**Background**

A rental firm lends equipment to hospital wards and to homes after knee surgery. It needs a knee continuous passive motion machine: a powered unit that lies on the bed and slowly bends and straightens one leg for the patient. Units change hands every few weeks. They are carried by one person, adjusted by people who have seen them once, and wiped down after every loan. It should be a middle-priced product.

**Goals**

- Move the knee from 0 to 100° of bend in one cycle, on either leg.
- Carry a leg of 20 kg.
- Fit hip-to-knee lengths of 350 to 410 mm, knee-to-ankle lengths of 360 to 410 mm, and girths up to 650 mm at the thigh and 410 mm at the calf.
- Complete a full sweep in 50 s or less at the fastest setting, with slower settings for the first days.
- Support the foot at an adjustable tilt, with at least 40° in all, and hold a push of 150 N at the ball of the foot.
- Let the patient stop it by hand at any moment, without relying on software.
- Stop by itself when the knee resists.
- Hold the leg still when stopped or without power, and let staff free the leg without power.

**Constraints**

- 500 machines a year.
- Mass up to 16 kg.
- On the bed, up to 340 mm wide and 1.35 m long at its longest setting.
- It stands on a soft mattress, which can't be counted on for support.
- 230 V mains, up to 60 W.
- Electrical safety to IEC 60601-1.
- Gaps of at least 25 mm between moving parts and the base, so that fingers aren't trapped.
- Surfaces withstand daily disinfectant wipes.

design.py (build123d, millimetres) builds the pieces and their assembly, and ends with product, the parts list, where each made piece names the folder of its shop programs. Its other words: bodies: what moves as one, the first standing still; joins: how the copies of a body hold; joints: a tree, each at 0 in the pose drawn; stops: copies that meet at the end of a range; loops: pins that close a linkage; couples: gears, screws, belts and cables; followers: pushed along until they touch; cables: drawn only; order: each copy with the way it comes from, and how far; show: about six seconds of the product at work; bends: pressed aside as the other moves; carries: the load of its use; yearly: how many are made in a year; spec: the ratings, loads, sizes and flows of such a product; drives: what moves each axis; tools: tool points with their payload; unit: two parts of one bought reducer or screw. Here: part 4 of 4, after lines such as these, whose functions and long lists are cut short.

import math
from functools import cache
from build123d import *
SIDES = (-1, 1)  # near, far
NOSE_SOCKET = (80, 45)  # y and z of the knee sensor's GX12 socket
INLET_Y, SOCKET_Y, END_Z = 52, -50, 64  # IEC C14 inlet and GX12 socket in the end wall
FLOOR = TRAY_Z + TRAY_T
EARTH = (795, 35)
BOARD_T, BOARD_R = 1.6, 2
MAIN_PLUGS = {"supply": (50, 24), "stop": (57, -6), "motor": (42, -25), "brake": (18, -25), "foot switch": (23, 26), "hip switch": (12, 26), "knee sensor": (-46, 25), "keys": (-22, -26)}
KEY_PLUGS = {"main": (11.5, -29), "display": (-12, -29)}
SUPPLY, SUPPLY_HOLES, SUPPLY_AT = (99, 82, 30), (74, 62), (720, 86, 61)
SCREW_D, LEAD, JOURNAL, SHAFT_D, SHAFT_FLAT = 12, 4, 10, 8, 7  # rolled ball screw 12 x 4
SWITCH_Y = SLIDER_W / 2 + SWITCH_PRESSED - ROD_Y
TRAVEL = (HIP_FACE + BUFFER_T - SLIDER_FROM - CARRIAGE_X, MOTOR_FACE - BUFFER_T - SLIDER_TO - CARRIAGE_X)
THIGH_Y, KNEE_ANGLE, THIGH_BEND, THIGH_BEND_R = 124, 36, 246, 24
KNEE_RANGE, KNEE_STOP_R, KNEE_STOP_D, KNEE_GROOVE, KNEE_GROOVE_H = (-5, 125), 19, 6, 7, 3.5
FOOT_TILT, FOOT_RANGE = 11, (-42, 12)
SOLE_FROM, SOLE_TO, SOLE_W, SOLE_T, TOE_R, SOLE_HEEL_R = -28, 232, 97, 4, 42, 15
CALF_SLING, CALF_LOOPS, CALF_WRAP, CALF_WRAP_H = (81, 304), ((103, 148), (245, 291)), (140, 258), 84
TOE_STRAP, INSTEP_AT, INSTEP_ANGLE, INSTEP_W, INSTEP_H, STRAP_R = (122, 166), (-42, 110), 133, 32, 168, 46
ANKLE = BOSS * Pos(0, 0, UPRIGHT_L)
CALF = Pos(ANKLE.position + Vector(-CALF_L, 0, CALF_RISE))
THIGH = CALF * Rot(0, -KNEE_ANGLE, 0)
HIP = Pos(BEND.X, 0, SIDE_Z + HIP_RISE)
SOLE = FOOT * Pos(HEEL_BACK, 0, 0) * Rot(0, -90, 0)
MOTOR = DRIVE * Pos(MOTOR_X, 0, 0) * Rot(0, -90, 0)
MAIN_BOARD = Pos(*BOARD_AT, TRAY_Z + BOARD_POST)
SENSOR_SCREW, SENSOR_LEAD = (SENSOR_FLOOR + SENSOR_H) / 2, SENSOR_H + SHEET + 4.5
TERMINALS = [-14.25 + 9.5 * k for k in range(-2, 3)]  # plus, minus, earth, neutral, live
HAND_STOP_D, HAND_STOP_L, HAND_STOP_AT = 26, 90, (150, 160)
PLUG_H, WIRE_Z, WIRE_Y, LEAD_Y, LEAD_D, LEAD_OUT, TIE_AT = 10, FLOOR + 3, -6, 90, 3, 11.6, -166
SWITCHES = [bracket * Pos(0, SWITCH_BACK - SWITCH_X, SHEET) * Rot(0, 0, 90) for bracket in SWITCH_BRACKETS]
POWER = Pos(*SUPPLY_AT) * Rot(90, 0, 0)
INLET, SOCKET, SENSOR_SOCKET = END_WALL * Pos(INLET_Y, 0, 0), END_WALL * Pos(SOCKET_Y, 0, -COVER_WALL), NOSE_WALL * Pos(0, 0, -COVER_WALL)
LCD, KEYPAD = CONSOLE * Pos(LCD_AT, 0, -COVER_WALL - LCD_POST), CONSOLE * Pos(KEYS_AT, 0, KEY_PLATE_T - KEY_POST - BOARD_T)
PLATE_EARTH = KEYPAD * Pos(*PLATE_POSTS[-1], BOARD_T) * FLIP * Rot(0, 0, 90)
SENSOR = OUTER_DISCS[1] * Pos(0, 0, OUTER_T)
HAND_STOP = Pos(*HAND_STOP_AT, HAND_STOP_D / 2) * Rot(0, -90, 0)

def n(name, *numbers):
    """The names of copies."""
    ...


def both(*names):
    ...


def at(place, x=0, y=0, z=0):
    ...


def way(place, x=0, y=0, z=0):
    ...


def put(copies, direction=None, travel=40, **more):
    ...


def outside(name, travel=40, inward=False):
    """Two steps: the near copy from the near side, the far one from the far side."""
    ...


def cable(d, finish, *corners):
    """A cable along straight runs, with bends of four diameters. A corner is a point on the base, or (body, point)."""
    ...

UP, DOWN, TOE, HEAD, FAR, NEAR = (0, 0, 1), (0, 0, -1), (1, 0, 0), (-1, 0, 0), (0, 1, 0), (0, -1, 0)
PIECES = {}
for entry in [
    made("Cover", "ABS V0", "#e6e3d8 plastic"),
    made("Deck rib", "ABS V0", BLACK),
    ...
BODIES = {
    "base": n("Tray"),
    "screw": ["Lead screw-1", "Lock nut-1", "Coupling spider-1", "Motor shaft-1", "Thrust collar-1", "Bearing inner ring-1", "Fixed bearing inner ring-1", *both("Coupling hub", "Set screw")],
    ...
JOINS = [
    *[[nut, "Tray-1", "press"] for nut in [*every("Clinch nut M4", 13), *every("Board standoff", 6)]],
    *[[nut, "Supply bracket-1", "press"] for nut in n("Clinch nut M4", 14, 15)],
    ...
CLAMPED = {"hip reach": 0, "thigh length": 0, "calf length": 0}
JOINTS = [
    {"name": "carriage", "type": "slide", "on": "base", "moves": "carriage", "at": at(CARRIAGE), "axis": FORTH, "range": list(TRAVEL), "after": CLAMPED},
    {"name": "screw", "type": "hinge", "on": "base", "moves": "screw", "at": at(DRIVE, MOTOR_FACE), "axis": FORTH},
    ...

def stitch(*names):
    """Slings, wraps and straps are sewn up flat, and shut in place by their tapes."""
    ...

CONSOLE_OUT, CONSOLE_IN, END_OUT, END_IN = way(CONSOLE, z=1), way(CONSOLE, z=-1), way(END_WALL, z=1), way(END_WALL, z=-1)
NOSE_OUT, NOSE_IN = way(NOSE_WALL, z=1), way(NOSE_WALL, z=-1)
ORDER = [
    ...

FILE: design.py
    put(n("Sensor coupler"), FAR), put(n("Sensor mount"), FAR), put(both("Mount screw"), FAR),
    put(["@sensor"], FAR), put(n("Sensor screw", 3, 4), FAR), put(["@sensor cover"], FAR), *[put(n("Sensor screw", k + 1), way(SENSOR, y=s)) for k, s in enumerate(SIDES)],
    put(n("Hinge cap", 1, 3), NEAR), put(n("Hinge cap", 2, 4), FAR), *outside("Grip stem"), *outside("Grip head"), *outside("Grip screw", 60),
    *stitch("Thigh sling", "Thigh wrap", "Calf sling", "Calf wrap"),
    put(n("Cable tie"), in_place="tied"), put(n("Sensor plug"), NOSE_OUT), put(n("Stop plug"), END_OUT), put(["Hand stop-1", "Hand stop button-1"], UP),
]

LUG = (EARTH[0], EARTH[1] + 18, FLOOR + 4)
EARTH_WIRE = "#9bb52a plastic"


def into(plug, high, pin=0):
    """The last two corners of a lead: above a plug of the main board, and down into it."""
    x, y, z = at(MAIN_BOARD, *MAIN_PLUGS[plug], BOARD_T + PLUG_H)
    return (x + 2 * pin, y, high), (x + 2 * pin, y, z)


def from_supply(k, reach):
    return at(POWER, 45, TERMINALS[k], 18.3), at(POWER, SUPPLY[0] / 2 + reach, TERMINALS[k], 18.3)


def into_inlet(x, y):
    return at(INLET, x, y, -42), at(INLET, x, y, -32)


def slack(out, back, z, x):
    """A loop under the console, long enough to lift the cover and pull the lead off."""
    return (*out, z), (x, out[1], z), (x, back[1], z), (*back, z)


def from_switch(k, pin, drop):
    """The first corners of a wire from an end switch's common or closed contact: off its bracket, and down beside the screw."""
    back = SWITCH_Y - WIRE_Y + pin
    return [at(SWITCHES[k], *p) for p in ((8 * pin, -9.3, 3.2), (8 * pin, back, 3.2), (8 * pin, back, -drop))]


def coil(turns):
    """The sensor lead's coiled part beside the far thigh rod: it stretches as the hip swings and the frame is drawn out."""
    r, top, pitch = 4 * LEAD_D, 81, 7
    square = [(r, r), (r, -r), (-r, -r), (-r, r)]
    return [("thigh rods", at(HIP, 26 + x, THIGH_Y + 3 + y, top - k * pitch / 4)) for k, (x, y) in enumerate(square * turns + square[:1])]


def under(board, x, y, *depths):
    return [at(board, x, y, -depth) for depth in depths]


product = {
    "name": "Knee continuous passive motion machine",
    "yearly": 500,
    "pieces": PIECES,
    "bodies": BODIES,
    "joins": JOINS,
    "joints": JOINTS,
    "stops": [
        {"joint": "carriage", "at": TRAVEL[0], "between": ["Carriage-1", "Buffer-1"]},
        {"joint": "carriage", "at": TRAVEL[1], "between": ["Carriage-1", "Buffer-3"]},
        *[{"joint": "knee", "at": end - KNEE_ANGLE, "between": ["Outer knee disc-1", "Knee stop pin-1"]} for end in KNEE_RANGE],
        *[{"joint": "ankle", "at": end, "between": ["Heel bracket-1", "Heel bolt-1"]} for end in FOOT_RANGE],
    ],
    "loops": [{"between": ["calf", "carriage"], "at": at(ANKLE), "axis": FAR}],
    "couples": [{"follows": "screw", "drive": "carriage", "ratio": -360 / LEAD, "between": ["Lead screw-1", "Lead nut-1"], "unit": True}],
    "bends": [[f"Slot lip-{k}", f"Stub-{(k + 1) // 2}"] for k in range(1, 5)],
    "followers": [{"joint": name, "between": [f"Switch lever-{k + 1}", "Carriage-1"], "toward": -1} for k, name in enumerate(("hip lever", "foot lever"))],
    # A 4 mm lead at 90 % gives 1410 N for each N m, or 1015 N for each A over the motor's idle 0.15 A: 900 N take 1.04 A, and the highest trip, 1.65 A, gives 1500 N.
    # The brake holds 2600 N. With the drive dead, a hexagon key through the nose slips it at 2 N m, to free the leg or to bring the tongue screws over their holes.
    "drives": [{"joint": "carriage", "by": ["Gear motor-1", "Motor shaft-1"], "rated": 900, "peak": 1500, "speed": 13, "brake": True}],
    "tools": [{"on": "Calf sling-1", "at": at(CALF, CALF_WRAP[0], 0, 0), "payload_kg": 20}],
    "carries": [{"on": ["Thigh sling-1"], "newtons": 125}, {"on": ["Calf sling-1"], "newtons": 75}],
    # Mains, 230 V 0.3 A: inlet and a 1 A slow fuse in each pole > two links > its two-pole switch > brown and blue wires > supply. Green-yellow: inlet and supply > earth screw; key plate > inlet.
    # 24 V 2.2 A: supply > red and black wires, 0.75 mm2 > J1 and the 2 A slow fuse of the main board, which draws 2 A at most.
    # 5 V 0.5 A: regulator U1 on the main board > processor, gates, encoder and knee sensor; ten-core lead > key board; twelve-core lead > display.
    # Motor, 1.8 A at most: bridge U3 > shunt R26 > J3 > red and black wires, 0.75 mm2. Brake, 0.15 A, and encoder: six-core lead > J9. Q1 lifts the brake only while the bridge drives.
    # End switches, normally closed: two wires each > J4 and J5 > the processor, and gates U4, which bar that direction and brake the motor.
    # Hand stop: 2 m of lead > plug and socket > J2. It cuts the 24 V of bridge and brake, which the processor sees.
    # Knee sensor: four-core lead down the far thigh bar, coiled at the hip > plug and socket in the nose > along the tray > J6.
    #   The processor checks its two outputs against each other and the encoder. Without the processor, comparators U5 read the second one:
    #   they stop the drive at 121 and -4.6 degrees, before the knee's stops, whatever the frame's lengths.
    # Force, without the processor: amplifier U6 reads the motor's current with its sign > comparators U7 > latches U8 > gates U4, which bar that direction until the drive backs off.
    #   Straightening trips at 350 N. Bending trips at 1500 N up to 5 degrees, 760 N up to 24, 350 N up to 60 and 200 N beyond.
    # No two plugs of the main board are alike.
    "cables": [
        *[cable(2, colour, *into_inlet(7 * s, -15.5)[::-1], *into_inlet(4 * s, 10.5)) for s, colour in zip(SIDES, ("blue plastic", "brown plastic"))],
        cable(2, "brown plastic", *from_supply(4, 6), *slack(from_supply(4, 6)[1][:2], (787, 86), 110, 715), *into_inlet(4, 17.5)),
        cable(2, "blue plastic", *from_supply(3, 10), *slack(from_supply(3, 10)[1][:2], (783, 89), 115, 710), *into_inlet(-4, 17.5)),
        cable(2, EARTH_WIRE, LUG, (LUG[0], 90, LUG[2]), *slack((792, 89), (792, 72), 121, 705), (792, 76, 62), (776, 52, 52), *into_inlet(0, -11.5)),
        cable(2, EARTH_WIRE, *from_supply(2, 12), (LUG[0] + 2, 84, 42), (LUG[0] + 2, 84, LUG[2]), LUG),
        cable(2, EARTH_WIRE, at(PLATE_EARTH, 18, 0, 2), at(PLATE_EARTH, 30, 0, 2), at(PLATE_EARTH, 30, 0, 40), (770, 40, 50), *into_inlet(0, -11.5)),
        cable(2, "red plastic", *from_supply(0, 13), (782.5, 12, 28), (776, -14, 46), *into("supply", 46, -1)),
        cable(2, "black plastic", *from_supply(1, 16), (785.5, 10, 37), (780, -14, 48), *into("supply", 48, 1)),
        *[cable(2, colour, at(MOTOR, 3 * s, -17.6, -84), at(MOTOR, 3 * s, -44, -84), *into("motor", 71.4 + 3 * s, -s)) for s, colour in zip(SIDES, ("black plastic", "red plastic"))],
        cable(3.5, "black plastic", at(MOTOR, 12, -12, -114), at(MOTOR, 26, -26, -114), (746, -56, 97), *into("brake", 97)),
        *[cable(2, "yellow plastic", at(SOCKET, 2.7 * s, 0, -10), at(SOCKET, 2.7 * s, 0, -22), *slack((805, SOCKET_Y + 2.7 * s), (765, -67 - 2 * s), 110 + 2 * s, 745), *into("stop", 110 + 2 * s, s)) for s in SIDES],
        *[cable(1.8, "white plastic", *from_switch(0, s, 22), (560, WIRE_Y + s, WIRE_Z), (690, -20 + s, WIRE_Z), (740 + s, -18 + s, 46), *into("hip switch", 46, s / 2)) for s in SIDES],
        *[cable(1.8, "grey plastic", *from_switch(1, s, 32), (700, 6 - s, 26), (751 + s, -16 + s, 48), *into("foot switch", 48, s / 2)) for s in SIDES],
        cable(4, "grey plastic", *into("keys", 96)[::-1], (645, -87, 96), (645, -46, 96), (725, -46, 96), *under(KEYPAD, *KEY_PLUGS["main"], 30, 7)),
        cable(4, "grey plastic", *under(KEYPAD, *KEY_PLUGS["display"], 7, 24), *under(LCD, -19, KEY_PLUGS["display"][1], 30, BOARD_T)),
        cable(LEAD_D, "black plastic", *[("thigh", p) for p in (at(SENSOR, -11, 0, SENSOR_LEAD), at(SENSOR, -50, 0, SENSOR_LEAD), at(THIGH, -110, THIGH_Y + LEAD_OUT), at(THIGH, -200, THIGH_Y + LEAD_OUT + 0.4))],
              *coil(7), (-49, NOSE_SOCKET[0], 47.6), at(SENSOR_SOCKET, z=33)),
        cable(LEAD_D, "black plastic", at(SENSOR_SOCKET, z=-10), at(SENSOR_SOCKET, z=-23), (27, NOSE_SOCKET[0], 17), (70, 45, WIRE_Z), (170, 45, WIRE_Z), (215, LEAD_Y, WIRE_Z), (470, LEAD_Y, WIRE_Z),
              (570, -30, WIRE_Z + 4), (640, -36, 34), (662, -36, 47), *into("knee sensor", 47)),
        cable(4, "grey rubber", at(SOCKET, z=33), at(SOCKET, z=60), (895, 30, 2.1), *[(x, HAND_STOP_AT[1] + y, 2.1) for x, y in ((870, 70), (260, 70), (260, 35), (740, 35), (740, 0), (250, 0))],
              at(HAND_STOP, z=-40), at(HAND_STOP)),
    ],
    "order": ORDER,
    "show": [
        {"move": {"carriage": -430, **CLAMPED}, "seconds": 2.5},
        {"move": {"carriage": TRAVEL[1], **CLAMPED}, "seconds": 2.5},
        {"move": {"carriage": 0, **CLAMPED}, "seconds": 1},
    ],
    "spec": {
        "grams": 12200,
        "volts": 230, "watts": 60,
        "loads": [{"joint": "carriage", "newtons": 900}, {"on": "Sole plate-1", "newtons": 150, "way": way(SOLE, z=-1), "at": at(SOLE, TOE_STRAP[1], 0, SOLE_T)}],
    },
}
